Kick-off: digital outside micrometer, 25 to 50 mm

Machine shops and inspection rooms need a hand-held digital micrometer for outside sizes from 25 to 50 mm. Their people read engraved scales wrongly, and two users seldom press equally hard. We plan 30,000 a year.

What it has to do:
- Measure anything from 25 to 50 mm, including a 50 mm round bar across its full diameter. Users set the datum on a 25 mm setting bar.
- Show steps of 0.001 mm, with an error of 0.003 mm at most at 20 °C. Most of the work is steel, much of it hardened, and the gauge may be in a bare hand for several minutes.
- Press on the work with 5 to 10 N, whoever turns it.
- Have flat measuring faces at least 5 mm across.
- Hold a reading after the gauge is taken off the work. One thumb must do this in less than a quarter turn, with 20 N at most, and the setting must then resist a 10 N push.
- Offer separate controls for power and datum, for zero at any point, and for mode.

Size and mass: it must lie in a 255 x 95 x 35 mm tray at any opening, and weigh under 350 g.

Power: one standard battery, sold everywhere, should last a year with the datum kept. Users must be able to change it without disturbing the measuring parts. If a child could swallow the battery, its compartment must need a tool to open.

Surroundings and care: 0 to 40 °C, oily hands and fine dust. Immersion and coolant jets are outside the scope. A user's own tool room must be able to clean and oil the gauge, and take up wear in its movement.

Processes and suppliers are open.

---

**What 3 µm has to survive**

Two load cases matter. In use, up to 10 N pushes the faces apart, and the gauge must hardly move. In misuse, someone twists the thimble hard: 28 N at a 12 mm radius is about 340 N mm. The ratchet should slip first, but dirt can jam it. A fine screw needs roughly 0.6 N mm per newton of thrust, so that twist then gives about 550 N.

I let the faces run from 22.5 to 50.5 mm, so neither the setting bar nor a 50 mm part meets a stop.

**A steel frame, though it is heavy**

An aluminium frame would weigh about 70 g instead of 205 g and meet the mass target easily. But 106 mm of frame lies between the anvil's seat and the screw's seat. Aluminium expands about 11.5 µm per metre and kelvin more than steel work, which makes 1.2 µm/K. A change of 2.5 K would use up the whole error. It would also bend about three times as far.

So the frame is C45 steel, 7 mm thick, with a back about 33 mm deep. With only a shallow recess in its back it would weigh 260 g, and the gauge 395 g against 350 g. So a window of 48 x 19 mm goes through the back, under the plates, and pockets 2 mm deep on both sides leave a 3 mm web in the arms. Together they save about 55 g. The back carries no shear, so the window costs little stiffness. I estimate that it adds 0.06 µm, and the pockets 0.15 µm, to the 1.2 µm that the frame would otherwise open at 10 N: 1.4 µm in all. The opening is 62 mm wide and the throat 34 mm deep; a 50 mm bar needs 25 mm. Drop forging suits the shape and volume, and asks for 5° of draft from a middle parting, 10° in the pockets, and stock on the machined seats. The trimming press pierces the window. The seats for spindle guides and screw are reamed in line. Two ABS plates cover most of the frame's back, where the hand holds it, and slow the hand's heat.

**Counting turns, not travel**

A linear scale would read the spindle directly, but it must sit beside the axis. With 0.02 mm of play over an 18.6 mm guide, a slide can tilt 1.1 mrad; at 10 mm offset that is 11 µm. I therefore measure rotation round the axis and let a 0.5 mm pitch screw set the scale.

The encoder is capacitive: two 16 mm glass-epoxy discs, held 0.15 mm apart by a film washer. Five lobes on the rotor give one period per 0.1 mm of travel, so a count is a hundredth of a period. A pointed key in the rotor's hub runs in a V-groove along the spindle, so the rotor turns but stays in place.

**A thimble that travels**

A thimble that stayed in place would keep the length constant, but needs its own bearing and a sliding drive. Carried by the spindle, it needs no sliding drive, and the ratchet post can be its bearing. The gauge then grows from 201 to 229 mm, which the tray allows. A fixed sleeve still reaches 3.3 mm into the thimble at full opening and covers the screw.

**Spindle, guides and screw**

The spindle is 420 stainless steel, hardened and ground to 6.47 mm. It runs in two brass bushes and an M8 x 0.5 thread, 10 mm long, inside a steel stem. All 10 mm stay engaged over the 28 mm stroke. Carbide tips, 6.4 mm across, take the wear.

The stem's rear end is slit into four fingers. A taper nut squeezes them; its remaining 1.5 mm of travel on a 1:6 taper closes the thread by 0.25 mm. Beyond the stroke the spindle screws right out for cleaning.

The measuring force pulls the stem away from its shoulder, so the press fit alone holds it. At 11.05 mm in an 11 H7 seat I estimate at least 1400 N, against the 550 N twist.

**The same force for every hand**

Thimble and knob drive the spindle through two face-toothed rings under a spring. A thimble fixed to the spindle would bypass them, and a hard twist would reach the work with the full 550 N. So the thimble turns freely on the ratchet post, and its end is bonded to a 16 mm flange on the knob. Even 340 N mm puts only 0.4 MPa on that bond. The spring gives about 5 N. On 14° ramps at a 2.7 mm mean radius, with greased friction, the rings slip at 5 N x 2.7 mm x 0.38, or about 5 N mm. The spring also presses the knob's ring against a collar fixed to the spindle, where friction passes on 5 N x 2.7 mm x 0.12, or 1.6 N mm more. Over 0.6 N mm per newton that makes 11 N on the faces. The encoder's drag brings it to about 8 N. Steep tooth backs drive the spindle open without slipping.

A side push makes the thimble rub on the post. In the middle of the thimble, 1 N puts 1.9 N on the post's 5.5 mm radius and 0.9 N on the ring's 2 mm. At a friction of 0.12 that is 1.5 N mm, or 2.5 N more on the faces.

**Locking across a groove**

A screw bearing straight on the spindle would sometimes meet the V-groove. A loose brass ring between the bushes bridges it, and an M5 screw presses on the ring. The lever swings 59.5° from open to tight. With 20 N at its 12.8 mm reach, the screw presses with about 250 N; at a friction of 0.15 one contact alone holds 38 N.

**Fitting the electronics into 35 mm**

The encoder occupies 8 mm either side of the axis. The board starts 8.5 mm in front of it and the battery lies 9.7 mm behind. A 10.5 mm AAA cell there, with a 1.6 mm wall, would make the gauge 36.5 mm thick. Moved to one side it could fit the thickness, but its 44.5 mm length would leave no room for contacts in the housing. A CR2032 keeps it to 29.2 mm.

A coin turns the battery cap through 45°. One screw's head stands behind a tab on the cap, so the cap cannot come free until a screwdriver has removed that screw.

**Making 30,000 a year**

Bushes, stem, nut, post, hub, lock screw and lock ring are turned from bar, with related fits cut in one chucking. The ratchet rings are pressed and sintered, with their teeth along the pressing axis. Shells, plates, sleeve, grip, knob and cap are moulded in ABS with drafted walls. The lever is die-cast zinc, the keys are moulded silicone, and faceplate and contacts are stamped. Carbide tips, display, elastomer connector, switches, cell and screws are bought.

**Order of assembly**

1. Press the bushes into the frame with the lock ring between them. Add the rotor's spring and spacer, then stem, sleeve and taper nut.
2. Slide the built encoder in from the side. Screw the complete spindle in from behind; it centres the stator before the glue sets. Set the taper nut by trial.
3. Bond the anvil parallel to the spindle's face with a gauge block. Fit the earth tag and the lock.
4. Load the front shell, close both shells round the frame, and fit plates, cell and cap.
5. Set the datum, and calibrate the screw's lead on gauge blocks.

**Check against the brief**

- Range and 50 mm bar: met, 22.5 to 50.5 mm with a 34 mm throat.
- Steps of 0.001 mm: to be tested; each is 0.72° of rotation.
- Error of 0.003 mm: to be tested, also with the frame warmed by a hand, and the main risk. The thread is cut before hardening and its flanks are not ground. The tips are soldered on finished, so their parallelism depends on the joints. If the error proves too large, the flanks must be ground and the faces lapped after soldering. A steel frame 2.5 K warmer than the work also grows by 3 µm, the whole error, so the hand's heating must be worked out before release; it may call for thicker plates.
- Force of 5 to 10 N: to be tested at the knob, and missed at the thimble under a side push; about 8 N calculated, and friction decides it. Both drive through the ratchet, but 8 N leaves only 2 N for the thimble's rubbing on the post, which a side push of 0.8 N uses up. A user who finishes with the knob is on the safer side, but the brief allows for any user: the thimble needs a bearing with less friction, or one nearer its middle.
- Faces: met, 6.1 mm flat inside the chamfer. Wear on hardened steel is to be tested.
- Lock: the swing is met at 59.5°; thumb force and holding are to be tested.
- Controls: met, three keys.
- Tray: met, 229 x 84 x 29 mm at full opening.
- Mass: not yet sure, about 340 g against 350 g: 205 g for the frame and 135 g for all the rest. Some 0.35 mm of extra thickness, which a forging can have, adds the 10 g that are left. The frame's thickness must be held closer, or more metal taken out.
- Battery: one CR2032 behind its own cap, opened with a tool: met. A year is to be tested; 0.22 Ah over 8,760 h allows 25 µA on average.
- 0 to 40 °C, oil and dust: to be tested. Close fits and lapped shell edges are the only protection; if oil or dust gets to the encoder, seals must be added.
- Cleaning and wear: cleaning is met by the removable spindle. Wear is met for the thread, by the taper nut; play in the bushes cannot be adjusted. That part stays open: they must be made adjustable, or the buyer asked whether replacing them will do.
- Volume: the processes suit 30,000 a year; cost is not worked out.

One more weak spot: the spindle's play in its bushes is 0.02 mm nominal, but could reach about 0.05 mm at the far end of the tolerances. Over the 87 mm from the front bush to the thread, that tilts the face by 0.6 mrad, or 1.7 µm at its edge. The bushes should be reamed to size after pressing.

design.py (build123d, millimetres) builds the pieces and their assembly, and ends with product, the parts list, where each made piece names the folder of its shop programs. Its other words: bodies: what moves as one, the first standing still; joins: how the copies of a body hold; joints: a tree, each at 0 in the pose drawn; holds_by: the pair that keeps a setting, or hand, or load; flexible: thin and springy; stops: copies that meet at the end of a range; couples: gears, screws, belts and cables; followers: pushed along until they touch; springs: their two ends; cables: drawn only; order: each copy with the way it comes from, and how far; show: about six seconds of the product at work; stands: false if it is held, hung or bolted down; comes_out: pulls right out; yearly: how many are made in a year; spec: the ratings, loads, sizes and flows of such a product; turn: leaves its place by turning; aside: pushed off its place meanwhile; tolerances: datums, sizes and fits that matter, by piece. Part 1 of 2:

FILE: design.py
"""Digital outside micrometer, 25 to 50 mm. x runs along the spindle from the anvil's face; y and z are counted from the spindle's axis."""
import functools
import math

from build123d import *


# Measuring line
GAP, STROKE, PITCH = 22.5, 28, 0.5  # the faces open from 22.5 to 50.5
FACE_D, TIP_D, TIP_L = 6.5, 6.4, 2  # the carbide tip passes the guide bushes with room to spare
PLAY, SNUG, BOND = 0.03, 0.03, 0.04  # running, pressed, and glued or soldered fits
SHANK_D = FACE_D - PLAY
SOCKET_D, SOCKET_L, PILOT_L = 3, 2, 1.2  # a tip's pilot is soldered in its socket, and its back lies dry on a ground face
ANVIL_SEAT = 4.5

# Frame
FRAME_Z, FRAME_DRAFT, FRAME_EDGE = 3.5, 5, 0.7
ARM_OUT, ARM_IN, ARM_TOP, ARM_ROUND = -12, -3.8, 4.6, 3
ANVIL_X, ANVIL_PAD, SAW_R = ARM_IN - 0.4, 4, 22.5  # the faced seat of the anvil's shoulder, its reach below the axis, and its cutter
BOSS_X, BOSS_END, BOSS_R = 58.2, 82.25, 8.6
THROAT_Y, THROAT_R, BACK_Y = -34, 9.5, -66.8
RING_X, RING_END, RING_R, STOCK = 90, 102, 7.6, 1.2  # seat of the stem, and its machining stock
BUSH_SEAT, STEM_SEAT, RAIL_Y = 9, 11, -9.8
BUSH_TIGHT, STEM_TIGHT = 0.04, 0.05  # drive fits in the H7 seats; the measuring force pulls the stem away from its shoulder
FRAME_OUTLINE = [(ARM_OUT, ARM_TOP, 0), (ARM_OUT, -8, 9), (-20.2, -12.4, 4), (-28.2, -48, 22), (-8.8, BACK_Y, 20), (59, BACK_Y, 25), (81.5, -50.5, 26.5), (77, -22.5, 1),
                 (88, -22.5, 3), (RING_END - 0.2, -17.4, 2), (RING_END - 0.2, 0, 0), (RING_X + 0.2, 0, 0), (RING_X + 0.2, RAIL_Y, 1.5), (BOSS_END - 0.2, RAIL_Y, 1.5),
                 (BOSS_END - 0.2, 0, 0), (BOSS_X, 0, 0), (BOSS_X, THROAT_Y, THROAT_R), (ARM_IN, THROAT_Y, THROAT_R), (ARM_IN, ARM_TOP, 0)]
POCKETS = [[(1, -42, 4), (1, -62, 4), (50, -62, 4), (50, -42, 4)],  # in the back, under the plates, where the web is pierced
           [(-8.3, -16, 3), (-16.4, -16, 3), (-21.3, -38, 8), (-20.4, -46.5, 8), (-13, -55.5, 3), (-8.3, -47.5, 5)],  # in the arms, clear of plates and housing
           [(73, -26.5, 3), (63, -26.5, 3), (56.3, -40.5, 3), (64.9, -56.8, 3), (71, -50.8, 6), (74.5, -42.5, 6), (74.4, -34.5, 6)]]
POCKET_DEPTH, POCKET_DRAFT = 2, 10
PEG, PEG_D = (94.5, -15.6), 3  # with the sleeve, it locates the housing
EARTH, TAG_T = (98.5, -12), 0.3  # a solder tag ties the metalwork to the circuit's ground

# Insulating plates and their screws
PLATE_X, PLATE_TOP, PLATE_FOOT, PLATE_Z = 25.5, -39.3, -68.4, 5.4
PLATE_HALF = (27.8, 43)  # half its width, at the top and at the foot
PLATE_SCREWS = [(PLATE_X + s * 29, -53) for s in (-1, 1)]  # beside the frame's window
SCREW_D, SCREW_L, SCREW_HEAD, SCREW_RIM, SINK_D = 2.5, 5, 4.7, 0.3, 5.5  # ISO 7046 M2.5 x 5

# Stem and its taper nut
THREAD_D, THREAD_L = 8, 10
STEM_X, STEM_END, BARREL_D, STEM_BORE = RING_X + 0.5, 151, 13, 8.5
STEM_L, STEM_SHOULDER = STEM_END - STEM_X, RING_END - STEM_X
NUT_THREAD, CONE_D, CONE_L, CONE_TAPER = 11, 10.2, 5, 1 / 6  # M11 x 0.5 outside
STEM_CONE, SLIT_W, SLIT_L, RELIEF = STEM_L - CONE_L, 0.5, 15.5, 4  # the four fingers bend in the relief
NUT_D, NUT_L, NUT_TAPPED, NUT_SLOT = 13.5, 10, 7, (1.5, 1.2)
NUT_X = STEM_END - 0.5 - NUT_L  # it can go 1.5 further, which closes the thread by 0.25

# Sleeve: covers the stem and the nut when the thimble has run back
SLEEVE_X, SLEEVE_L, SLEEVE_D, SLEEVE_WALL = 122.5, 35, (16.7, 17.4), 1.4
SLEEVE_SEAT, HUB_HOLD, BITE = 12, 5.3, (0.01, 0.1)  # the sleeve is pressed on a knurl; its bore narrows from the mouth

# Spindle
SPINDLE_X, TAIL_D, TAIL_L, TAIL_TIGHT = GAP + TIP_L, 6, 5.5, 0.03
THREAD_TO = STEM_END - SPINDLE_X
THREAD_FROM, SPINDLE_L = THREAD_TO - STROKE - THREAD_L, THREAD_TO + TAIL_L
KEY_X, GROOVE_DEPTH = 85.5, 0.7
GROOVE = (KEY_X - SPINDLE_X - STROKE - THREAD_L, KEY_X - SPINDLE_X + 1)  # the rotor counts until the screw leaves its nut
GROOVE_ROOT = SHANK_D / 2 - GROOVE_DEPTH

# Thimble grip, which travels with the spindle, and ratchet knob
GRIP_X, GRIP_END, GRIP_D = 126.2, 160, (24, 22, 19.8)
GRIP_FLUTES, GRIP_HOLE = 24, 8.8
GRIP_BORE, GRIP_FLOOR, GRIP_BOSS = (18.8, 18.2), 158.5, 13.6
GRIP_PLAY = (0.1, 0.2)  # the grip turns on the ratchet post's plug, and its floor stays clear of the plug's end
KNOB_X, KNOB_L, KNOB_D, KNOB_FLUTES = GRIP_END, 15.3, (10.9, 9.9, 8.4), 12
KNOB_FLANGE = (16, 1)  # bonded to the grip's end, so that both drive through the ratchet

# Ratchet, greased
PLUG_X, PLUG_D, RATCHET_X = STEM_END, 11, 159.5  # with no work between the faces, the plug stops on the stem's end
POST_D, POST_END, POST_FLAT, POST_THREAD = 4, 171.7, 1.6, 4.8
RATCHET_D, RATCHET_FLATS, RATCHET_L, RATCHET_BORE, KNOB_BOND, KNOB_END = 8.2, 7.5, 5.5, 4.1, 0.2, 1.2
TEETH, TOOTH_H, TOOTH_BACK, PAWL_D, PAWL_L = 8, 0.5, 2, 6.8, 2.2
PAWL_END = RATCHET_X + RATCHET_L + TOOTH_H + PAWL_L
RATCHET_SPRING = dict(wire=0.5, outer=5.5, active_coils=2.5, free_length=6.2, fitted_length=POST_END - PAWL_END)  # slips at 8 N on the faces

# Lock
LOCK_X, LEVER_Z, LEVER_H, LEVER_D = 68, 8.4, 3.6, 8.3
LOCK_OPEN, LOCK_TOUCH, LOCK_SWING = -39.5, 10, 20  # the lever meets the housing; the screw meets the ring; it is tight
LEVER_ARM = [(3.2, 4.4, 3.8), (8, 3.9, 3.7), (12.8, 1.7, 1.9)]  # reach, width, height
ARM_LIFT = 0.6  # the arm's underside clears the boss's crest at every angle
SPOT_D, SPOT_Z = 9, 8
LOCK_D, LOCK_PITCH, LOCK_SOCKET, LOCK_THREAD = 5, 0.8, 1.8, 4.1  # M5
BOW_D, BOW_T, BOW_H = (8, 5.4), 0.15, LEVER_Z - SPOT_Z  # spring washer under the lever, pressed down from 0.7
LOCK_RING_D, LOCK_RING_BORE, LOCK_RING_L = 8.6, 6.6, 5  # hangs on the spindle between the guide bushes, and bridges its groove
LOCK_RING_Z = (SHANK_D - LOCK_RING_BORE) / 2
BUSH_L, BUSH_BORE, BUSH_GAP = 6.5, FACE_D + 0.01, LOCK_RING_L + 0.6  # pressing in closes the bore by 0.02
BUSH_END = LOCK_X + BUSH_GAP / 2 + BUSH_L
LOCK_Z = LOCK_RING_Z + LOCK_RING_D / 2 + LOCK_PITCH * LOCK_TOUCH / 360
LOCK_L = LEVER_Z + LOCK_SOCKET - LOCK_Z

# Encoder
DISC_D, SPIGOT_D, SPIGOT_L, BOARD_T, FILM_T, STATOR_TAB = 16, 7.4, 1.7, 0.8, 0.15, (12.5, 9)
DISC_BORE = SPIGOT_D + 0.1  # the hub's spigot centres rotor, gap washer and stator
LOBES, PICKUP, SEGMENTS = 5, (4.3, 5.05), (5.3, 7.45)  # the electrodes' radii; a lobe passes in 0.1 of travel
ENCODER_NETS, PAD_STEP = ["PH0", "PH90", "PH180", "PH270", "GND", "SENSE"], 1.4
STATOR_PAD_R, STATOR_PADS = 10.6, [(2.5 - k) * PAD_STEP for k in range(6)]
HUB_D, HUB_L = 12, 5.5
SPACER_D, SPACER_L, SPACER_FLAT = (BUSH_SEAT - 0.25, FACE_D + 0.2), 1.5, 4  # its moulded bore runs 0.23 clear of the spindle
ROTOR_X = RING_X - 2 * BOARD_T - FILM_T
HUB_X = ROTOR_X - HUB_L
ROTOR_SPRING = dict(wire=0.5, outer=8.4, active_coils=2.5, free_length=6.1, fitted_length=HUB_X - SPACER_L - BUSH_END)
KEY_D, KEY_POINT, KEY_L, KEY_COLLAR, KEY_STUB = 2, 0.6, 3.4, (3, 0.5), (1.1, 0.5)  # its collar keeps it in the hub while the spindle is out
KEY_R = GROOVE_ROOT + KEY_POINT / 2
CLIP_W, CLIP_T, CLIP_BEND, CLIP_HOLE, CLIP_FREE = 4, 0.2, 1, 1.2, 10  # presses the key into the groove with 1.8 N
CLIP_FLATS = (KEY_R + KEY_L + KEY_COLLAR[1], HUB_D / 2 + 0.35, HUB_D / 2)  # from the axis, 60 degrees apart: on the key, clear of the hub, on the hub

# Housing
FRONT_Z, REAR_Z, WALL, DRAFT, EDGE, CLEAR = 13.5, 14.5, 1.6, 1.5, 0.8, 0.4
LEFT, RIGHT, FAR, NEAR = 76.6, 124.9, 15.7, -24.8
HOUSING_OUTLINE = [(LEFT, FAR, 4), (LEFT, NEAR, 0), (90.5, NEAR, 4), (104, -20, 60), (RIGHT, -17.2, 1.4), (RIGHT, FAR, 1.4)]
SLOPE_Y, SLOPE = -15.4, 39
SKIRT_Z, SKIRT_BLEND = 5.2, 2.5
SKIRT_OUTLINE = [(BOSS_X, NEAR, 0), (LEFT + 2, NEAR, 0), (LEFT + 2, -8.6, 0), (74, -8.6, 0), (68, -15, 12), (BOSS_X, -16.8, 0)]
COLLAR_END, COLLAR_GAP, LIP_H, RIB = 125.7, 0.25, 1, 1.1
SHELL_SCREWS, SHELL_SEAT = [(80.3, 12), (121.3, -14), (121.7, 12.6), (83, -18.6)], -5.2  # the last passes through the frame
PILOT_D, PASS_D, HEAD_ROOM, POST_R = 1.25, 2, 3.5, 2.2  # for 1.7 mm tapping screws
PROPS, PROP_Y = (91.5, 113.5), 12.8  # carry the board's far edge

# Display and keys
PANEL_AT, PANEL, PANEL_T = (102.3, -0.3), (40.7, 27), 0.4
PANEL_Z = FRONT_Z - 0.1 - PANEL_T
VIEW_AT, VIEW, PANE, PANE_T = (PANEL_AT[0], 3.2), (35.2, 13.4), (38, 16), 1
PANE_Z = PANEL_Z - PANE_T
LCD_TOP = PANE_Z - 0.95  # the pane lies on a ledge, and the display under it
KEYS, KEY, KEY_TOP, KEY_TRAVEL = [(PANEL_AT[0] + k * 11.7, -9.8) for k in (-1, 0, 1)], (6.2, 4.2), 14.7, 0.25
CEILING = FRONT_Z - WALL
KEY_Z = CEILING - 0.2  # a key rests on its switch, with play above its flange
LCD_AT, LCD, LCD_T, LEDGE = (PANEL_AT[0], 2.2), (38, 17), 1.5, 2
BOARD_Z, BOARD_BOX = 8.5, (83, -14.2, 121.6, 13.6)
BOARD_TOP = BOARD_Z + BOARD_T
BOARD_SCREWS = [((a[0] + b[0]) / 2, -8.3) for a, b in zip(KEYS, KEYS[1:])]  # beside the connector, which they squeeze
MINUS_PAD, EARTH_PAD, PLUS_PAD = (112.5, -12.4), (107.5, -12.4), (84.5, 11.6)
ENCODER_PADS = [(RING_X + 4 + z, 10.2) for z in STATOR_PADS]
STRIP_AT, STRIP = (LCD_AT[0], LCD_AT[1] - (LCD[1] - LEDGE) / 2), (37.6, 1.6, 1.2)  # squeezed to 1
SWITCH_W, SWITCH_BODY, SWITCH_H = 5.1, 1.2, 1.5
DIGIT, DIGIT_STEP, DIGIT_AT = (4.2, 10.2), 5.25, (114.2, 2.9)

# Cell bay for a CR2032
CELL_X, CELL_D, CELL_H, CELL_Z = 102, 20, 3.2, WALL - REAR_Z
CELL_CAN, CELL_POLE = 2.9, 17.6
BAY_R, BAY_STEP, BAY_SEAT, BAY_TOP = 11.5, -11.4, -9.5, -8.5
WELL_D, WELL_LEAD = CELL_D + 0.2, 0.6  # the well guides the cell from just under the cap
LUG_R, LUG_W, LUG_AT, CAP_TURN = 12.6, 4.4, 112, 45
CAP_SCREW_R, CAP_BOSS_R, TAB_R, TAB_W = 14, 3, 13.5, 3  # the cap's screw stands over two diameters from the well
CAP_SCREW, CAP_SEAT = (CELL_X + CAP_SCREW_R, 0), CELL_Z + 0.1
TAB_AT = math.degrees(math.asin((HEAD_ROOM + TAB_W) / 2 / CAP_SCREW_R))  # the screw's head stands behind a tab of the cap, which a child then cannot turn
CONTACT_W, CONTACT_TAIL, CONTACT_BEND, CONTACT_HOLE = 4, 3.5, 0.6, 1.8
MINUS_AT, PLUS_AT, MINUS_T, PLUS_T = (215, 17, BAY_TOP), (145, 14.5, BAY_TOP + 1), 0.3, 0.15  # angle, radius and height of each contact's seat
MINUS_PATH = [(3, -5), (13.7, 30), (1.2, 0)]  # from the screw toward the cell: a straight length, then the bend after it
PLUS_PATH = [(3.5, -85), (3.2, -45), (1.2, 0)]  # presses on the rim of the can; screwed down close to its leg, which the cell pushes aside as it goes in

LOW = (Align.CENTER, Align.CENTER, Align.MIN)


def land(d, z0, z1, c0=0, c1=0):
    """A turned length as (diameter, z) points, with a chamfer at either end; negative chamfers open a bore."""
    return list(dict.fromkeys([(d - 2 * c0, z0), (d, z0 + abs(c0)), (d, z1 - abs(c1)), (d - 2 * c1, z1)]))


def cone_at(z):
    """The diameter of the stem's taper."""
    return CONE_D - (z - STEM_CONE) * CONE_TAPER


ANVIL_SHANK = ANVIL_X - ARM_OUT - 0.4
ANVIL = land(ANVIL_SEAT - BOND, 0, ANVIL_SHANK, 0.3) + land(SHANK_D, ANVIL_SHANK, ANVIL_SHANK - ANVIL_X - TIP_L)
SPINDLE = land(SHANK_D, 0, THREAD_FROM) + land(THREAD_D, THREAD_FROM, THREAD_TO, 0.4, 0.4) + land(TAIL_D + TAIL_TIGHT, THREAD_TO, SPINDLE_L, 0, 0.3)
BUSH = land(BUSH_SEAT + BUSH_TIGHT, 0, BUSH_L, 0.3, 0.3), land(BUSH_BORE, 0, BUSH_L, -0.3, -0.3)
LOCK_RING = land(LOCK_RING_D, 0, LOCK_RING_L, 0.2, 0.2), land(LOCK_RING_BORE, 0, LOCK_RING_L, -0.3, -0.3)
STEM_STEP, STEM_NECK = SLEEVE_X - STEM_X, STEM_L - SLIT_L
STEM = (land(STEM_SEAT + STEM_TIGHT, 0, STEM_SHOULDER, 0.4) + land(BARREL_D, STEM_SHOULDER, STEM_STEP) + land(SLEEVE_SEAT, STEM_STEP, STEM_NECK, 0, 0.3)
        + land(CONE_D, STEM_NECK, STEM_NECK + RELIEF) + land(NUT_THREAD, STEM_NECK + RELIEF, STEM_CONE, 0, 0.4) + [(cone_at(STEM_L), STEM_L)],
        land(STEM_BORE, 0, STEM_L - THREAD_L) + land(THREAD_D, STEM_L - THREAD_L, STEM_L))
NUT = (land(NUT_D, 0, NUT_L, 0.2, 0.2),
       land(NUT_THREAD, 0, NUT_TAPPED) + land(NUT_THREAD - PITCH, NUT_TAPPED, NUT_TAPPED + 1) + [(cone_at(NUT_X - STEM_X + z) - SNUG, z) for z in (NUT_TAPPED + 1, NUT_L)])
PLUG_L = GRIP_FLOOR - PLUG_X
POST = land(PLUG_D, 0, PLUG_L, 0.3, 0.3) + land(PAWL_D, PLUG_L, RATCHET_X - PLUG_X) + land(POST_D - PLAY, RATCHET_X - PLUG_X, POST_END - PLUG_X, 0, 0.2)
POST_BORE, FLAT_FROM = TAIL_L + 0.8, RATCHET_X + RATCHET_L - 0.3 - PLUG_X
HUB = land(HUB_D, 0, HUB_L, 0.3) + land(SPIGOT_D, HUB_L, HUB_L + SPIGOT_L), land(FACE_D, 0, HUB_L + SPIGOT_L, -0.3, -0.2)
ROTOR_KEY = (land(KEY_D - 0.01, 0, KEY_L, (KEY_D - 0.01 - KEY_POINT) / 2) + land(KEY_COLLAR[0], KEY_L, KEY_L + KEY_COLLAR[1])
             + land(KEY_STUB[0], KEY_L + KEY_COLLAR[1], KEY_L + KEY_COLLAR[1] + KEY_STUB[1]))
LOCK = land(LOCK_D, 0, LOCK_L, 0.6, 0.2)


def turned(outside, inside=None):
    inside = inside or [(0, outside[0][1]), (0, outside[-1][1])]
    with BuildPart() as part:
        with BuildSketch(Plane.XZ):
            Polygon(*[(d / 2, z) for d, z in outside + inside[::-1]], align=None)
        revolve(axis=Axis.Z)
    return part.part


def rounded(corners, grow=0):
    """A face from corners (x, y, radius)."""
    with BuildSketch() as sketch:
        Polygon(*[c[:2] for c in corners], align=None)
        for x, y, r in corners:
            if r:
                fillet(sketch.vertices().sort_by_distance((x, y, 0))[0], r)
        if grow:
            offset(amount=grow, kind=Kind.INTERSECTION)
    return sketch.face()


def drafted(face, height, draft):
    return extrude(face, amount=height, dir=(0, 0, 1), taper=draft, mode=Mode.PRIVATE)


def rod(r, x0, x1):
    """A cylinder on the spindle's axis."""
    return Solid.make_cylinder(r, x1 - x0, Plane.YZ.offset(x0))


def drilled(d, depth, thread_d, thread):
    """A blind tapped hole, down from z = 0, ending in the drill's point."""
    return turned([(0, -depth - 0.3 * d), (d, -depth), (d, -thread), (thread_d, -thread), (thread_d, 0)], [(0, 0)])


@functools.cache
def frame_forging():
    with BuildPart() as frame:
        add(drafted(rounded(FRAME_OUTLINE), FRAME_Z, FRAME_DRAFT))
        fillet(frame.edges().group_by(Axis.Z)[-1].sort_by(Axis.Y)[-1], ARM_ROUND)
        flanks = [e for e in frame.edges() if e.center().Z > 0.1 and e.center().X < BOSS_END + 2 and abs(e.tangent_at(0.5).X) < 0.1 and e.center().Y > 0]
        rim = [e for e in frame.edges().group_by(Axis.Z)[-1] if e.center().Y < -0.1]
        fillet(rim + flanks, FRAME_EDGE)
        for r, x0, x1 in ((BOSS_R, BOSS_X, BOSS_END + STOCK), (RING_R, RING_X - STOCK, RING_END + STOCK)):
            add(rod(r, x0, x1) & drafted(rounded([(x0, -10, 0), (x1, -10, 0), (x1, 10, 0), (x0, 10, 0)]), 10, FRAME_DRAFT))
        for pocket in POCKETS:
            add(Pos(0, 0, FRAME_Z - POCKET_DEPTH) * drafted(rounded(pocket), POCKET_DEPTH, -POCKET_DRAFT), mode=Mode.SUBTRACT)
        mirror(about=Plane.XY)
    return frame.part


def make_frame():
    with BuildPart() as frame:
        add(frame_forging())
        add(Pos(0, 0, -FRAME_Z) * drafted(rounded(POCKETS[0], -0.5), 2 * FRAME_Z, 0), mode=Mode.SUBTRACT)  # pierced in the trimming press
        with Locations((BOSS_END + 1, 0), (RING_X - 1, 0), (RING_END + 1, 0)):  # faced for the rotor's hub, the stator and the stem's shoulder
            Box(2, 2 * BOSS_R + 0.2, 20, mode=Mode.SUBTRACT)
        add(Pos(0, SAW_R - ANVIL_PAD) * rod(SAW_R, ANVIL_X, ANVIL_X + 3), mode=Mode.SUBTRACT)
        add([rod(BUSH_SEAT / 2, BOSS_X - 1, BOSS_END + 1), rod(STEM_SEAT / 2, RING_X, RING_END), rod(ANVIL_SEAT / 2, ARM_OUT - 1, ARM_IN + 1)], mode=Mode.SUBTRACT)
        with Locations((LOCK_X, 0, SPOT_Z)):
            Cylinder(SPOT_D / 2, 2, align=LOW, mode=Mode.SUBTRACT)
        with Locations((LOCK_X, 0, 0)):
            Cylinder(LOCK_D / 2, SPOT_Z, align=LOW, mode=Mode.SUBTRACT)
        with Locations(*PLATE_SCREWS):
            Hole(SCREW_D / 2)
        with Locations(SHELL_SCREWS[-1], EARTH):
            Hole(PASS_D / 2)
        with Locations(PEG):
            Hole(PEG_D / 2)
    return frame.part


def frame_room(z):
    """The flat of the frame with clearance round it, from the middle up to z."""
    return drafted(rounded(FRAME_OUTLINE, CLEAR), z, FRAME_DRAFT)


def plate_body():
    top, foot = PLATE_HALF
    with BuildPart() as body:
        add(drafted(rounded([(PLATE_X - top, PLATE_TOP, 2.5), (PLATE_X - foot, PLATE_FOOT, 7.5), (PLATE_X + foot, PLATE_FOOT, 7.5), (PLATE_X + top, PLATE_TOP, 2.5)]), PLATE_Z, 3))
        fillet(body.edges().group_by(Axis.Z)[-1], EDGE)
    return body.part

def make_plate():
    with BuildPart() as plate:
        add(plate_body())
        room = frame_room(FRAME_Z)
        add([room, mirror(room, Plane.YZ.offset(PLATE_X), mode=Mode.PRIVATE)], mode=Mode.SUBTRACT)  # one plate fits both sides
        with Locations(*[(x, y, PLATE_Z) for x, y in PLATE_SCREWS]):
            CounterSinkHole(1.45, SINK_D / 2, counter_sink_angle=90)
    return plate.part


def make_anvil():
    top = ANVIL[-1][1]
    with BuildPart() as anvil:
        add(turned(ANVIL))
        with Locations((0, 0, top)):
            Hole(SOCKET_D / 2 + 0.05, PILOT_L + 0.3)
    return anvil.part


def make_tip():
    with BuildPart() as tip:
        add(turned(land(SOCKET_D - BOND, -PILOT_L, 0, 0.15) + land(TIP_D, 0, TIP_L, 0, 0.15)))
    return tip.part


def make_spindle():
    with BuildPart() as spindle:
        add(turned(SPINDLE))
        with BuildSketch(Plane.XY.offset(GROOVE[0])):  # V-groove for the rotor's key
            Polygon((0, GROOVE_ROOT), (1, GROOVE_ROOT + 1), (-1, GROOVE_ROOT + 1), align=None)
        extrude(amount=GROOVE[1] - GROOVE[0], mode=Mode.SUBTRACT)
        with Locations(*[Location((0, GROOVE_ROOT, z), (-90, 0, 0)) for z in GROOVE]):
            Cone(0, 1, 1, align=LOW, mode=Mode.SUBTRACT)
        add(turned([(SOCKET_D + 0.4, 0), (SOCKET_D, 0.35), (SOCKET_D, SOCKET_L), (0, SOCKET_L + 0.3 * SOCKET_D)], [(0, 0)]), mode=Mode.SUBTRACT)
    return spindle.part


def make_bush():
    with BuildPart() as bush:
        add(turned(*BUSH))
    return bush.part


def make_lock_ring():
    with BuildPart() as ring:
        add(turned(*LOCK_RING))
    return ring.part

def make_stem():
    with BuildPart() as stem:
        add(turned(*STEM))
        with Locations((0, 0, STEM_L - SLIT_L)):
            for angle in (0, 90):
                Box(BARREL_D, SLIT_W, SLIT_L, rotation=(0, 0, angle), align=LOW, mode=Mode.SUBTRACT)
    return stem.part


def make_taper_nut():
    with BuildPart() as nut:
        add(turned(*NUT))
        with Locations((0, 0, NUT_L - NUT_SLOT[1])):  # for a tubular key
            Box(NUT_D + 1, *NUT_SLOT, align=LOW, mode=Mode.SUBTRACT)
    return nut.part


def press_bore(d, z):
    """A moulded bore that grips a knurl, from its mouth at z."""
    return [(d + 0.6, z), (d - BITE[0], z + 0.3), (d - BITE[1], z + HUB_HOLD)]


def make_sleeve():
    front, rear = SLEEVE_D
    with BuildPart() as sleeve:
        add(turned([(front, 0), (rear, SLEEVE_L)],
                   press_bore(SLEEVE_SEAT, 0) + [(rear - 2 * SLEEVE_WALL - 0.6, HUB_HOLD + 1), (rear - 2 * SLEEVE_WALL, SLEEVE_L)]))
    return sleeve.part


def make_post():
    with BuildPart() as post:
        add(turned(POST))
        add(turned(land(TAIL_D, 0, POST_BORE, -0.2)), mode=Mode.SUBTRACT)
        with Locations(*[(s * (POST_FLAT + 1), 0, FLAT_FROM) for s in (-1, 1)]):  # two flats, so that the pawl slides without binding
            Box(2, POST_D, POST_END - RATCHET_X, align=LOW, mode=Mode.SUBTRACT)
        with Locations((0, 0, POST_END - PLUG_X)):
            add(drilled(1.6, POST_THREAD + 1, 2, POST_THREAD), mode=Mode.SUBTRACT)
    return post.part


def flute(start, end, depth):
    """A groove along a cone, from (radius, z, width) to the same."""
    return Solid.make_loft([Wire.make_polygon([(r - depth, -w / 2, z), (r + 1, -w / 2 - 0.5, z), (r + 1, w / 2 + 0.5, z), (r - depth, w / 2, z)]) for r, z, w in (start, end)], True)


def make_grip():
    big, small, end = GRIP_D
    length, floor = GRIP_END - GRIP_X, GRIP_FLOOR + GRIP_PLAY[1] - GRIP_X
    with BuildPart() as grip:
        add(turned([(big, 0), (small, length - 2), (end + 0.8, length - 1.4), (end + 0.6, length - 0.3), (end, length)],
                   [(GRIP_BORE[0], 0), (GRIP_BORE[1], floor), (GRIP_HOLE + 0.1, floor), (GRIP_HOLE, length)]))
        add(turned([(GRIP_BOSS, floor - HUB_HOLD), (GRIP_BOSS + 0.2, floor)],
                   [(PLUG_D + GRIP_PLAY[0] + 0.05, floor - HUB_HOLD), (PLUG_D + GRIP_PLAY[0], floor)]))  # runs on the ratchet post's plug
        with PolarLocations(0, GRIP_FLUTES):
            add(flute((big / 2 - 0.1, 3.3, 1.2), (small / 2, length - 1, 1.7), 0.5), mode=Mode.SUBTRACT)
    return grip.part


def make_knob():
    big, small, end = KNOB_D
    seat = RATCHET_X + RATCHET_L - KNOB_X
    with BuildPart() as knob:
        add(turned([(KNOB_FLANGE[0], 0), (KNOB_FLANGE[0] - 0.1, KNOB_FLANGE[1]), (big, KNOB_FLANGE[1]), (small, KNOB_L - 1.6), (end + 0.6, KNOB_L - 1.1), (end + 0.4, KNOB_L - 0.2), (end, KNOB_L)],
                   [(RATCHET_FLATS, 0), (RATCHET_FLATS - 0.1, seat), (PAWL_D + 0.4, KNOB_L - KNOB_END), (0, KNOB_L - KNOB_END), (0, KNOB_L - 0.3), (2, KNOB_L - 0.3), (2.4, KNOB_L)]))
        with BuildSketch():  # bonded to the ratchet ring, whose flats carry the torque
            Circle((RATCHET_D + KNOB_BOND) / 2)
            Rectangle(RATCHET_FLATS + KNOB_BOND, big, mode=Mode.INTERSECT)
        extrude(amount=seat, taper=0.6, mode=Mode.SUBTRACT)
        with PolarLocations(0, KNOB_FLUTES):
            add(flute((big / 2, 1.3, 0.9), (small / 2, KNOB_L - 1, 1.15), 0.3), mode=Mode.SUBTRACT)
    return knob.part


def face_teeth():
    """Saw teeth on z = 0: the ramps slip when the spindle closes on the work, the steep backs drive it open."""
    step = 360 / TEETH
    polar = lambda r, angle, z: (r * math.cos(math.radians(angle)), r * math.sin(math.radians(angle)), z)
    with BuildPart() as teeth:
        with PolarLocations(0, TEETH):
            add(Solid.make_loft([Wire.make_polygon([polar(r, 0, 0), polar(r, step - TOOTH_BACK, TOOTH_H), polar(r, step, 0)]) for r in (1.5, 4.5)], True))
        Cylinder(PAWL_D / 2, 2, mode=Mode.INTERSECT)
    return teeth.part


def ratchet_outline():
    with BuildSketch() as outline:
        Circle(RATCHET_D / 2)
        Rectangle(RATCHET_FLATS, RATCHET_D, mode=Mode.INTERSECT)
        Circle(RATCHET_BORE / 2, mode=Mode.SUBTRACT)
    return outline.face()


def pawl_outline():
    with BuildSketch() as bore:
        Circle(RATCHET_BORE / 2)
        Rectangle(2 * POST_FLAT + 0.1, PAWL_D, mode=Mode.INTERSECT)
    with BuildSketch() as outline:
        Circle(PAWL_D / 2)
        add(bore.sketch, mode=Mode.SUBTRACT)
    return outline.face()


def toothed_ring(outline, length):
    with BuildPart() as ring:
        extrude(outline, amount=length)
        with Locations((0, 0, length)):
            add(face_teeth())
        extrude(Face(outline.inner_wires()[0]), amount=length + 1, both=True, mode=Mode.SUBTRACT)
    return ring.part


def make_ratchet_ring():
    return toothed_ring(ratchet_outline(), RATCHET_L)


def make_pawl_ring():
    return toothed_ring(pawl_outline(), PAWL_L)


def coil(wire, outer, fitted_length, **_):
    with BuildPart() as spring:
        Cylinder(outer / 2, fitted_length, align=LOW)
        Hole(outer / 2 - wire)
    return spring.part


def make_ratchet_spring():
    return coil(**RATCHET_SPRING)


def make_rotor_spring():
    return coil(**ROTOR_SPRING)


def make_lock_screw():
    with BuildPart() as screw:
        add(turned(LOCK))
        with Locations((0, 0, LOCK_L)):
            add(drilled(2.05, LOCK_THREAD + 0.7, SCREW_D, LOCK_THREAD), mode=Mode.SUBTRACT)
    return screw.part


def make_lever():
    with BuildPart() as arm:
        for reach, width, height in LEVER_ARM:
            with BuildSketch(Plane((0, -reach, ARM_LIFT), x_dir=(1, 0, 0), z_dir=Vector(0, -1, 0).rotate(Axis.X, DRAFT * (-1 if reach > LEVER_D / 2 else 1)))) as section:
                Trapezoid(width, height, 90 - 2 * DRAFT, align=(Align.CENTER, Align.MIN))
                fillet(section.vertices().group_by(Axis.Y)[-1], 0.5)
        loft()
    with BuildPart() as lever:
        add(turned([(LEVER_D - 0.1, 0), (LEVER_D, ARM_LIFT), (LEVER_D - 0.16, LEVER_H)]))
        fillet(lever.edges().group_by(Axis.Z)[-1], 0.3)
        add(arm.part)
        with BuildSketch():  # drawn onto the lock screw's knurl, at the angle at which it clamps
            Circle((LOCK_D - SNUG) / 2)
        extrude(amount=LOCK_SOCKET, taper=1, mode=Mode.SUBTRACT)
        add(turned([(2.8, 0), (2.9, LEVER_H - 1.3), (SINK_D, LEVER_H)]), mode=Mode.SUBTRACT)
    return lever.part


def make_hub():
    with BuildPart() as hub:
        add(turned(*HUB))
        with Locations(Location((0, 0, KEY_X - HUB_X), (-90, 0, 0))):
            Cylinder(KEY_D / 2, HUB_D, align=LOW, mode=Mode.SUBTRACT)
    return hub.part


def make_rotor_key():
    with BuildPart() as key:
        add(turned(ROTOR_KEY))
    return key.part


def clip_path():
    """Half of the key's spring, from its hole outward: a straight length, then the bend after it."""
    top, side, foot = CLIP_FLATS
    reach = lambda own, other: (other - own / 2) / math.sin(math.radians(60)) - CLIP_BEND * math.tan(math.radians(30))
    return [(reach(top, side), -60), (reach(side, top) + reach(side, foot), -60), (reach(foot, side) + 1.2, 0)]


def make_key_spring():
    with BuildPart() as spring:
        add(bent(clip_path(), CLIP_T, CLIP_W, CLIP_BEND))
        mirror(about=Plane.YZ)
        Hole(CLIP_HOLE / 2)
    return spring.part


def make_spacer():
    with BuildPart() as spacer:
        add(turned(*(land(d, 0, SPACER_L) for d in SPACER_D)))
        split(bisect_by=Plane.YZ.offset(SPACER_FLAT), keep=Keep.BOTTOM)  # keeps the gate's stub off the frame's bore
    return spacer.part


def disc(thickness):
    with BuildPart() as part:
        Cylinder(DISC_D / 2, thickness, align=LOW)
        Hole(DISC_BORE / 2)
    return part.part


def make_rotor():
    return disc(BOARD_T)


def make_gap_washer():
    return disc(FILM_T)


def make_stator():
    with BuildPart() as stator:
        with BuildSketch() as outline:
            Circle(DISC_D / 2)
            Rectangle(*STATOR_TAB, align=(Align.MIN, Align.CENTER))
            fillet(outline.vertices().filter_by(lambda v: v.X > 0 and abs(v.Y) > 1), 1)
            Circle(DISC_BORE / 2, mode=Mode.SUBTRACT)
        extrude(amount=BOARD_T)
    return stator.part


def slope(inset=0):
    """The facet below the keys."""
    return Plane((0, SLOPE_Y, FRONT_Z), z_dir=Vector(0, 0, 1).rotate(Axis.X, SLOPE)).offset(-inset)


@functools.cache
def shell_body(height):
    """The outside of a half of the housing, standing on the parting, with its skirt and collar."""
    front = height == FRONT_Z
    with BuildPart() as skirt:
        add(drafted(rounded(SKIRT_OUTLINE), SKIRT_Z + SKIRT_BLEND, DRAFT))
        with BuildSketch(Plane.XZ):
            with Locations((LEFT + 0.3, SKIRT_Z)):
                RectangleRounded(30, 10, SKIRT_BLEND, align=(Align.MAX, Align.MIN))
        extrude(amount=30, mode=Mode.SUBTRACT)
        if front:
            split(bisect_by=slope(), keep=Keep.BOTTOM)
    with BuildPart() as body:
        add(drafted(rounded(HOUSING_OUTLINE), height, DRAFT))
        if front:
            split(bisect_by=slope(), keep=Keep.BOTTOM)
        fillet([e for e in body.edges() if min(v.Z for v in e.vertices()) > 1], EDGE)
        add(skirt.part)
        add(rod(GRIP_D[0] / 2, RIGHT - 1, COLLAR_END) & drafted(rounded([(RIGHT - 2, -15, 0), (COLLAR_END, -15, 0), (COLLAR_END, 15, 0), (RIGHT - 2, 15, 0)]), 15, DRAFT))
    return body.part


def shell_room(height):
    with BuildPart() as room:
        add(drafted(rounded(HOUSING_OUTLINE, -WALL), height - WALL, DRAFT))
        if height == FRONT_Z:
            split(bisect_by=slope(WALL), keep=Keep.BOTTOM)
        else:
            fillet(room.edges().group_by(Axis.Z)[-1], WALL / 4)
    return room.part


def openings():
    """Where the frame, its boss and the sleeve pass the walls."""
    room = frame_room(FRAME_Z + 0.1) & Solid.make_box(LEFT + 2.5, 60, 10, Plane((0, -40, 0)))
    return [room, mirror(room, Plane.XY, mode=Mode.PRIVATE), rod(BOSS_R + CLEAR, BOSS_X, LEFT + 2.5), rod(SLEEVE_D[0] / 2 + COLLAR_GAP, RIGHT - 3, COLLAR_END + 1)]


def pillar(at, z0, z1, r, draft=0.6):
    """A boss or core pin that has the radius r at its free end z0, and widens toward z1."""
    return Solid.make_cone(r, r + abs(z1 - z0) * math.tan(math.radians(draft)), abs(z1 - z0), Plane((*at, z0), z_dir=(0, 0, z1 - z0)))


def key_outline(grow):
    with BuildSketch() as outline:
        SlotOverall(KEY[0] + 2 * grow, KEY[1] + 2 * grow)
    return outline.sketch


def pane_seat():
    with BuildPart() as seat:
        with BuildSketch(Plane.XY.offset(PANE_Z)):
            with Locations(VIEW_AT):
                RectangleRounded(PANE[0] + 0.3, PANE[1] + 0.3, 0.6)
        extrude(amount=FRONT_Z - PANE_Z, taper=-1)
    return seat.part


def make_front_shell():
    room, feet = shell_room(FRONT_Z), (0, 0, 0, FRAME_Z)
    with BuildPart() as inside:
        add([pillar(at, z, FRONT_Z, POST_R) for at, z in zip(SHELL_SCREWS, feet)] + [pillar(at, BOARD_TOP, FRONT_Z, 1.8) for at in BOARD_SCREWS])
        with BuildSketch(Plane.XY.offset(BOARD_TOP + 0.2)):  # nest for the display, open toward the keys
            with Locations((LCD_AT[0] - LCD[0] / 2 - 1.15, LCD_AT[1] - LCD[1] / 2 + 0.2)):
                Rectangle(50, LCD[1] + 0.95, align=(Align.MIN, Align.MIN))
        extrude(amount=CEILING - BOARD_TOP, taper=-1)
        with BuildSketch(Plane.XY.offset(LCD_TOP)):
            with Locations(LCD_AT):
                Rectangle(LCD[0] + 0.2, LCD[1] + 0.2)
        extrude(amount=-LCD_TOP, taper=-0.5, mode=Mode.SUBTRACT)
        with BuildSketch(Plane.XY.offset(FRAME_Z)):  # bears on the frame when a key is pressed
            with Locations((PEG[0] - PEG_D, BOARD_BOX[1] - 0.8)):
                Rectangle(RIB, 10, align=(Align.CENTER, Align.MAX))
        extrude(amount=FRONT_Z - FRAME_Z, taper=-0.5)
        add(room, mode=Mode.INTERSECT)
    with BuildPart() as shell:
        add(shell_body(FRONT_Z))
        add(room - inside.part, mode=Mode.SUBTRACT)
        add(drafted(rounded(HOUSING_OUTLINE, -WALL / 2), LIP_H, DRAFT), mode=Mode.SUBTRACT)
        add(openings(), mode=Mode.SUBTRACT)
        with BuildSketch(Plane.XY.offset(PANEL_Z)):
            with Locations(PANEL_AT):
                RectangleRounded(PANEL[0] + 0.3, PANEL[1] + 0.3, 1.6)
        extrude(amount=1, mode=Mode.SUBTRACT)
        add(pane_seat(), mode=Mode.SUBTRACT)
        with BuildSketch(Plane.XY.offset(LCD_TOP)):
            with Locations(VIEW_AT):
                RectangleRounded(VIEW[0] + 0.4, VIEW[1] + 0.4, 0.6)
            with Locations(*KEYS):
                add(key_outline(0.2))
        extrude(amount=FRONT_Z - LCD_TOP, mode=Mode.SUBTRACT)
        add([pillar(at, 8, z, PILOT_D / 2) for at, z in zip(SHELL_SCREWS, feet)] + [pillar(at, PANEL_Z, BOARD_TOP, PILOT_D / 2) for at in BOARD_SCREWS], mode=Mode.SUBTRACT)
    return shell.part


def on_bay(angle, r=0, z=0):
    return Pos(CELL_X, 0, z) * Rot(0, 0, angle) * Pos(r, 0, 0)


CONTACT_SCREWS = [tuple(on_bay(*seat).position) for seat in (MINUS_AT, PLUS_AT)]


def tab_track():
    """The sector that the cap's tab sweeps."""
    reach = TAB_R + 0.3
    half = reach * math.tan(math.radians(CAP_TURN / 2) + (TAB_W / 2 + CLEAR) / BAY_R)
    with BuildSketch() as track:
        with Locations(on_bay(TAB_AT - CAP_TURN / 2)):
            Polygon((0, 0), (reach, -half), (reach, half), align=None)
            Circle(reach, mode=Mode.INTERSECT)
    return track.face()

def rear_pockets():
    """What is sunk into the back: the cell's bay, the notches for the cap's lugs, the track of its tab and the screw heads' wells."""
    mouth = CELL_Z + 0.1
    with BuildPart() as pockets:
        with Locations(on_bay(LUG_AT - CAP_TURN / 2)):
            add(turned([(2 * BAY_R + 0.3, -REAR_Z), (2 * BAY_R + 0.15, mouth), (WELL_D + 2 * WELL_LEAD, mouth), (WELL_D + 0.05, mouth + WELL_LEAD), (WELL_D, BAY_SEAT)]))
        with BuildSketch(Plane.XY.offset(BAY_STEP)):  # room for the lugs to turn
            with Locations(on_bay(LUG_AT - CAP_TURN / 2)):
                Circle(BAY_R)
                Rectangle(3 * BAY_R, 13.4, mode=Mode.INTERSECT)
        extrude(amount=CELL_Z - BAY_STEP)
        with Locations(on_bay(LUG_AT - CAP_TURN, z=-REAR_Z)):
            Box(2 * LUG_R + 0.4, LUG_W + 0.4, WALL, align=LOW)
        add(Pos(0, 0, -REAR_Z) * drafted(tab_track(), REAR_Z + CAP_SEAT, DRAFT))
        add([pillar(at, SHELL_SEAT, -REAR_Z, HEAD_ROOM / 2) for at in SHELL_SCREWS])
        add([pillar(CAP_SCREW, CAP_SEAT, -REAR_Z, HEAD_ROOM / 2), pillar(CAP_SCREW, BAY_TOP, CAP_SEAT, PILOT_D / 2)])
    return pockets.part

def make_rear_shell():
    room, floor = mirror(shell_room(REAR_Z), Plane.XY), WALL - REAR_Z
    with BuildPart() as inside:
        add([pillar(at, SHELL_SEAT + WALL + 0.1, floor, HEAD_ROOM / 2 + 1.2) for at in SHELL_SCREWS] + [pillar(at, 0, SHELL_SEAT, POST_R) for at in SHELL_SCREWS[:-1]])
        add(pillar((CELL_X, 0), BAY_TOP, floor, BAY_R + 1.2, 1))
        with BuildSketch(Plane.XY.offset(floor)):  # tracks for the cap's lugs
            with Locations(on_bay(LUG_AT - CAP_TURN / 2), on_bay(LUG_AT - CAP_TURN / 2 + 180)):
                Polygon((0, 0), (18, -11.9), (18, 11.9), align=None)
            with Locations((CELL_X, 0)):
                Circle(BAY_R, mode=Mode.SUBTRACT)
        extrude(amount=5, taper=-1, mode=Mode.SUBTRACT)
        with BuildSketch(Plane.XY.offset(floor)):  # backs the track of the cap's tab
            add(tab_track())
            offset(amount=1.2)
        extrude(amount=WALL, taper=DRAFT)
        add([pillar(at, z, floor, POST_R + 0.3) for *at, z in CONTACT_SCREWS] + [pillar(CAP_SCREW, BAY_TOP, floor, CAP_BOSS_R), pillar(PEG, 0, floor, PEG_D / 2 - 0.08)])
        with BuildSketch(Plane.XY.offset(-FRAME_Z)):  # braces the peg, and bears on the frame
            with Locations(PEG):
                Rectangle(RIB, 10, align=(Align.CENTER, Align.MAX))
        extrude(amount=floor + FRAME_Z, taper=-0.5)
    with BuildPart() as shell:
        add(mirror(shell_body(REAR_Z), Plane.XY, mode=Mode.PRIVATE))
        add(room - inside.part, mode=Mode.SUBTRACT)
        with BuildSketch():  # the lip that laps the front shell; the posts rise with it to meet the front shell's
            add(rounded(HOUSING_OUTLINE))
            add(rounded(HOUSING_OUTLINE, -WALL), mode=Mode.SUBTRACT)
            with Locations(*SHELL_SCREWS[:-1]):
                Circle(POST_R)
            add(rounded(HOUSING_OUTLINE, -WALL / 2 - 0.12), mode=Mode.INTERSECT)
        extrude(amount=LIP_H, dir=(0, 0, 1))
        for x in PROPS:
            with BuildSketch(Plane.XY.offset(floor)):
                with Locations((x, PROP_Y)):
                    Rectangle(1.8, 2.2)
            extrude(amount=BOARD_Z - floor, taper=0.5)
            with BuildSketch(Plane.XY.offset(floor)):
                with Locations((x, PROP_Y + 1.2)):
                    Rectangle(1.3, 1.6)
            extrude(amount=-floor, taper=0.5)
        add(openings() + [rear_pockets()], mode=Mode.SUBTRACT)
        for (angle, r, _), length, z in ((MINUS_AT, 17, BAY_STEP), (PLUS_AT, 3.5, floor)):  # windows for the contacts
            with Locations(on_bay(angle, r - POST_R - 0.5 - length / 2, z)):
                Box(length, CONTACT_W + 0.4, BAY_TOP - z, align=LOW, mode=Mode.SUBTRACT)
        add([pillar(at, SHELL_SEAT, LIP_H, PASS_D / 2) for at in SHELL_SCREWS] + [pillar(at, floor - 0.3, z, PILOT_D / 2) for *at, z in CONTACT_SCREWS], mode=Mode.SUBTRACT)
    return shell.part


def make_cap():
    with BuildPart() as cap:
        add(turned([(2 * BAY_R - 0.4, 0), (2 * BAY_R - 0.3, WALL)]))
        with BuildSketch(Plane.XY.offset(WALL)):  # two bayonet lugs
            Circle(LUG_R)
            Rectangle(2 * LUG_R, LUG_W, mode=Mode.INTERSECT)
            Circle(CELL_D / 2 + 0.2, mode=Mode.SUBTRACT)
        extrude(amount=BAY_STEP - CELL_Z - 0.1, taper=1)
        with BuildSketch(Plane.XY.offset(WALL)):  # the tab that the screw's head stops
            Rectangle(TAB_R, TAB_W, rotation=TAB_AT - LUG_AT, align=(Align.MIN, Align.CENTER))
            Circle(TAB_R, mode=Mode.INTERSECT)
        extrude(amount=-WALL, taper=DRAFT)
        with BuildSketch():  # coin slot
            Rectangle(2, 13)
        extrude(amount=0.7, taper=5, mode=Mode.SUBTRACT)
    return cap.part


def bent(path, thickness, width, radius, tail=0):
    """A bent strip that starts along x, its underside on z = 0."""
    with BuildPart() as strip:
        with BuildSketch(Plane.XZ):
            with BuildLine():
                edge = Line((-tail, thickness / 2), (path[0][0], thickness / 2))
                for (_, angle), (length, _) in zip(path, path[1:]):
                    bend = JernArc(edge @ 1, edge % 1, radius + thickness / 2, angle)
                    edge = Line(bend @ 1, bend @ 1 + (bend % 1) * length)
            trace(line_width=thickness)
        extrude(amount=width / 2, both=True)
    return strip.part


def contact(path, thickness):
    with BuildPart() as strip:
        add(bent(path, thickness, CONTACT_W, CONTACT_BEND, CONTACT_TAIL))
        Hole(CONTACT_HOLE / 2)
    return strip.part


def make_minus_contact():
    return contact(MINUS_PATH, MINUS_T)


def make_plus_contact():
    return contact(PLUS_PATH, PLUS_T)


def make_faceplate():
    with BuildPart() as faceplate:
        with BuildSketch():
            RectangleRounded(*PANEL, 1.5)
            with Locations(Vector(VIEW_AT) - Vector(PANEL_AT)):
                RectangleRounded(*VIEW, 0.4, mode=Mode.SUBTRACT)
            with Locations(*[Vector(at) - Vector(PANEL_AT) for at in KEYS]):
                add(key_outline(0.25), mode=Mode.SUBTRACT)
        extrude(amount=PANEL_T)
    return faceplate.part


def make_window():
    with BuildPart() as window:
        with BuildSketch():
            RectangleRounded(*PANE, 0.5)
        extrude(amount=PANE_T)
    return window.part


def make_key():
    """The top of its flange is at z = 0."""
    with BuildPart() as key:
        extrude(key_outline(0), amount=KEY_TOP - KEY_Z, taper=1)
        fillet(key.edges().group_by(Axis.Z)[-1], 0.7)
        extrude(key_outline(0.65), amount=-0.6)
        add(pillar((0, 0), BOARD_TOP + SWITCH_H - KEY_Z, 0, 1, 5))
    return key.part


def make_board():
    x0, y0, x1, y1 = BOARD_BOX
    room = POST_R + 0.5  # round the shell's posts
    cx, near, far = SHELL_SCREWS[1][0] - room, SHELL_SCREWS[1][1] + room, SHELL_SCREWS[2][1] - room
    with BuildPart() as board:
        with BuildSketch():
            add(rounded([(x0, y0, 1), (cx, y0, 1), (cx, near, 1), (x1, near, 1), (x1, far, 1), (cx, far, 1), (cx, y1, 1), (x0, y1, 1)]))
            with Locations(*BOARD_SCREWS):
                Circle(PASS_D / 2, mode=Mode.SUBTRACT)
        extrude(amount=BOARD_T, dir=(0, 0, 1))
    return board.part


# Bought parts
def make_lcd():
    with BuildPart() as lcd:
        Box(*LCD, LCD_T, align=LOW)
        with Locations((0, (LEDGE - LCD[1]) / 2)):  # the contact ledge faces the board
            Box(LCD[0], LEDGE, LCD_T / 2, align=LOW, mode=Mode.SUBTRACT)
    return lcd.part


def make_segments():
    """The display's segments that are dark at 0.000."""
    (w, h), bar = DIGIT, 0.8
    with BuildPart() as segments:
        with BuildSketch():
            for k in range(4):
                for length, turn, spots in ((w - bar, 0, [(0, s * (h - bar) / 2) for s in (-1, 1)]), ((h - bar) / 2, 90, [(s * (w - bar) / 2, t * (h - bar) / 4) for s in (-1, 1) for t in (-1, 1)])):
                    a, b = length / 2 - 0.1, bar / 2
                    with Locations(*[(x - k * DIGIT_STEP, y) for x, y in spots]):
                        Polygon((a, 0), (a - b, b), (b - a, b), (-a, 0), (b - a, -b), (a - b, -b), rotation=turn)
            with Locations((-2.5 * DIGIT_STEP, (bar - h) / 2)):
                Rectangle(0.7, 0.7)
        extrude(amount=0.03)
    return segments.part


def make_strip():
    with BuildPart() as strip:
        Box(*STRIP, align=LOW)
    return strip.part


def make_switch():
    with BuildPart() as switch:
        Box(SWITCH_W, SWITCH_W, SWITCH_BODY, align=LOW)
        with GridLocations(6, 3.75, 2, 2):
            Box(1, 0.5, 0.2, align=LOW)
        with Locations((0, 0, SWITCH_H - 0.6 - KEY_TRAVEL)):
            Cylinder(1.05, 1, align=LOW, mode=Mode.SUBTRACT)
    return switch.part


def make_button():
    with BuildPart() as button:
        Cylinder(1, 0.6, align=LOW)
    return button.part


def make_cell():  # IEC CR2032
    with BuildPart() as cell:
        Cylinder(CELL_D / 2, CELL_CAN, align=LOW)
        fillet(cell.edges().filter_by(GeomType.CIRCLE), 0.4)
        Cylinder(CELL_POLE / 2, CELL_H, align=LOW)
    return cell.part


def make_solder_tag():
    with BuildPart() as tag:
        with BuildSketch():
            SlotCenterPoint((4, 0), (7.9, 0), 2.2)
            Circle(2.1)
            Circle(1.1, mode=Mode.SUBTRACT)
            with Locations((7.9, 0)):
                Circle(0.5, mode=Mode.SUBTRACT)
        extrude(amount=TAG_T)
    return tag.part


def cross_screw(profile, recess):
    top = profile[-1][1]
    with BuildPart() as screw:
        add(turned(profile))
        for angle in (0, 90):
            with BuildSketch(Plane.XZ.rotated((0, 0, angle))):
                Polygon((-recess / 2, top), (-recess / 8, top - recess / 2), (recess / 8, top - recess / 2), (recess / 2, top), align=None)
            extrude(amount=recess / 9, both=True, mode=Mode.SUBTRACT)
    return screw.part


def make_black_screw():
    return cross_screw(land(SCREW_D, -SCREW_L, -SCREW_RIM - (SCREW_HEAD - SCREW_D) / 2, 0.3) + land(SCREW_HEAD, -SCREW_RIM, 0), 2.9)


def make_tapping_screw(length):
    return cross_screw([(0.3, -length), (1.7, 1.4 - length), (1.7, 0), (3.2, 0), (3.2, 0.8), (2.2, 1.4)], 1.7)


def make_pan_screw():
    return cross_screw(land(2, -4, 0, 0.25) + [(4, 0), (4, 0.7), (2.4, 1.6)], 2)


def make_washer():
    with BuildPart() as washer:
        Cylinder(3, 0.5, align=LOW)
        Hole(1.35)
    return washer.part


def make_spring_washer():
    r = BOW_D[0] / 2
    with BuildPart() as washer:
        with BuildSketch(Plane.XZ):
            with BuildLine():
                ThreePointArc((-r - 0.05, BOW_T / 2), (0, BOW_H - BOW_T / 2), (r + 0.05, BOW_T / 2))
            trace(line_width=BOW_T)
        extrude(amount=r + 1, both=True)
        Cylinder(r, 2 * BOW_H + 1, mode=Mode.INTERSECT)
        Hole(BOW_D[1] / 2)
    return washer.part


def at(x=0, y=0, z=0):
    """A place counted from the spindle's axis; the housing's back lies on the floor."""
    return Pos(x, y, z + REAR_Z)


def along(x):
    """Stands a turned piece on the spindle's axis, its z toward the thimble."""
    return at(x) * Rot(0, 90, 0)


OVER = Rot(180, 0, 0)
SINK = (SINK_D - SCREW_HEAD) / 2 - SCREW_RIM  # a countersunk head lies this far under the face

if __name__ == "__main__":
    plate, tip, bush, black_screw, pan_screw, key = make_plate(), make_tip(), make_bush(), make_black_screw(), make_pan_screw(), make_key()
    long_screw, short_screw, switch, button = make_tapping_screw(12), make_tapping_screw(4), make_switch(), make_button()
    assembly = Compound(children=[
        at() * make_frame(),  # Frame-1
        at() * plate,  # Insulating plate-1
        at(2 * PLATE_X) * Rot(0, 180, 0) * plate,  # Insulating plate-2
        *[at(x, y, PLATE_Z - SINK) * black_screw for x, y in PLATE_SCREWS],  # Black screw
        *[at(x, y, SINK - PLATE_Z) * OVER * black_screw for x, y in PLATE_SCREWS],  # Black screw
        at(LOCK_X, 0, LEVER_Z + LEVER_H - SINK) * black_screw,  # Black screw-5
        along(ANVIL_X - ANVIL_SHANK) * make_anvil(),  # Anvil-1
        along(-TIP_L) * tip,  # Carbide tip-1
        along(SPINDLE_X) * OVER * tip,  # Carbide tip-2
        along(SPINDLE_X) * make_spindle(),  # Spindle-1
        *[along(x) * bush for x in (LOCK_X - BUSH_GAP / 2 - BUSH_L, BUSH_END - BUSH_L)],  # Guide bush
        Pos(0, 0, LOCK_RING_Z) * along(LOCK_X - LOCK_RING_L / 2) * make_lock_ring(),  # Lock ring-1
        along(STEM_X) * make_stem(),  # Stem-1
        along(NUT_X) * make_taper_nut(),  # Taper nut-1
        along(SLEEVE_X) * make_sleeve(),  # Sleeve-1
        along(GRIP_X) * make_grip(),  # Thimble grip-1
        along(PLUG_X) * make_post(),  # Ratchet post-1
        along(RATCHET_X) * Rot(0, 0, TOOTH_BACK) * make_ratchet_ring(),  # Ratchet ring-1
        along(PAWL_END) * OVER * make_pawl_ring(),  # Pawl ring-1
        along(PAWL_END) * make_ratchet_spring(),  # Ratchet spring-1
        along(POST_END) * make_washer(),  # Ratchet washer-1
        along(POST_END + 0.5) * pan_screw,  # Ratchet screw-1
        along(KNOB_X) * Rot(0, 0, TOOTH_BACK) * make_knob(),  # Ratchet knob-1
        at(LOCK_X, 0, LOCK_Z) * make_lock_screw(),  # Lock screw-1
        at(LOCK_X, 0, SPOT_Z) * make_spring_washer(),  # Spring washer-1
        at(LOCK_X, 0, LEVER_Z) * make_lever(),  # Lock lever-1
        along(BUSH_END) * make_rotor_spring(),  # Rotor spring-1
        along(HUB_X - SPACER_L) * make_spacer(),  # Spacer-1
        along(HUB_X) * make_hub(),  # Rotor hub-1
        at(KEY_X, KEY_R) * Rot(-90, 0, 0) * make_rotor_key(),  # Rotor key-1
        at(KEY_X, CLIP_FLATS[0]) * Rot(-90, 0, 90) * make_key_spring(),  # Key spring-1
        along(ROTOR_X) * make_rotor(),  # Rotor-1
        along(ROTOR_X + BOARD_T) * make_gap_washer(),  # Gap washer-1
        along(RING_X) * Rot(0, 0, 90) * OVER * make_stator(),  # Stator-1
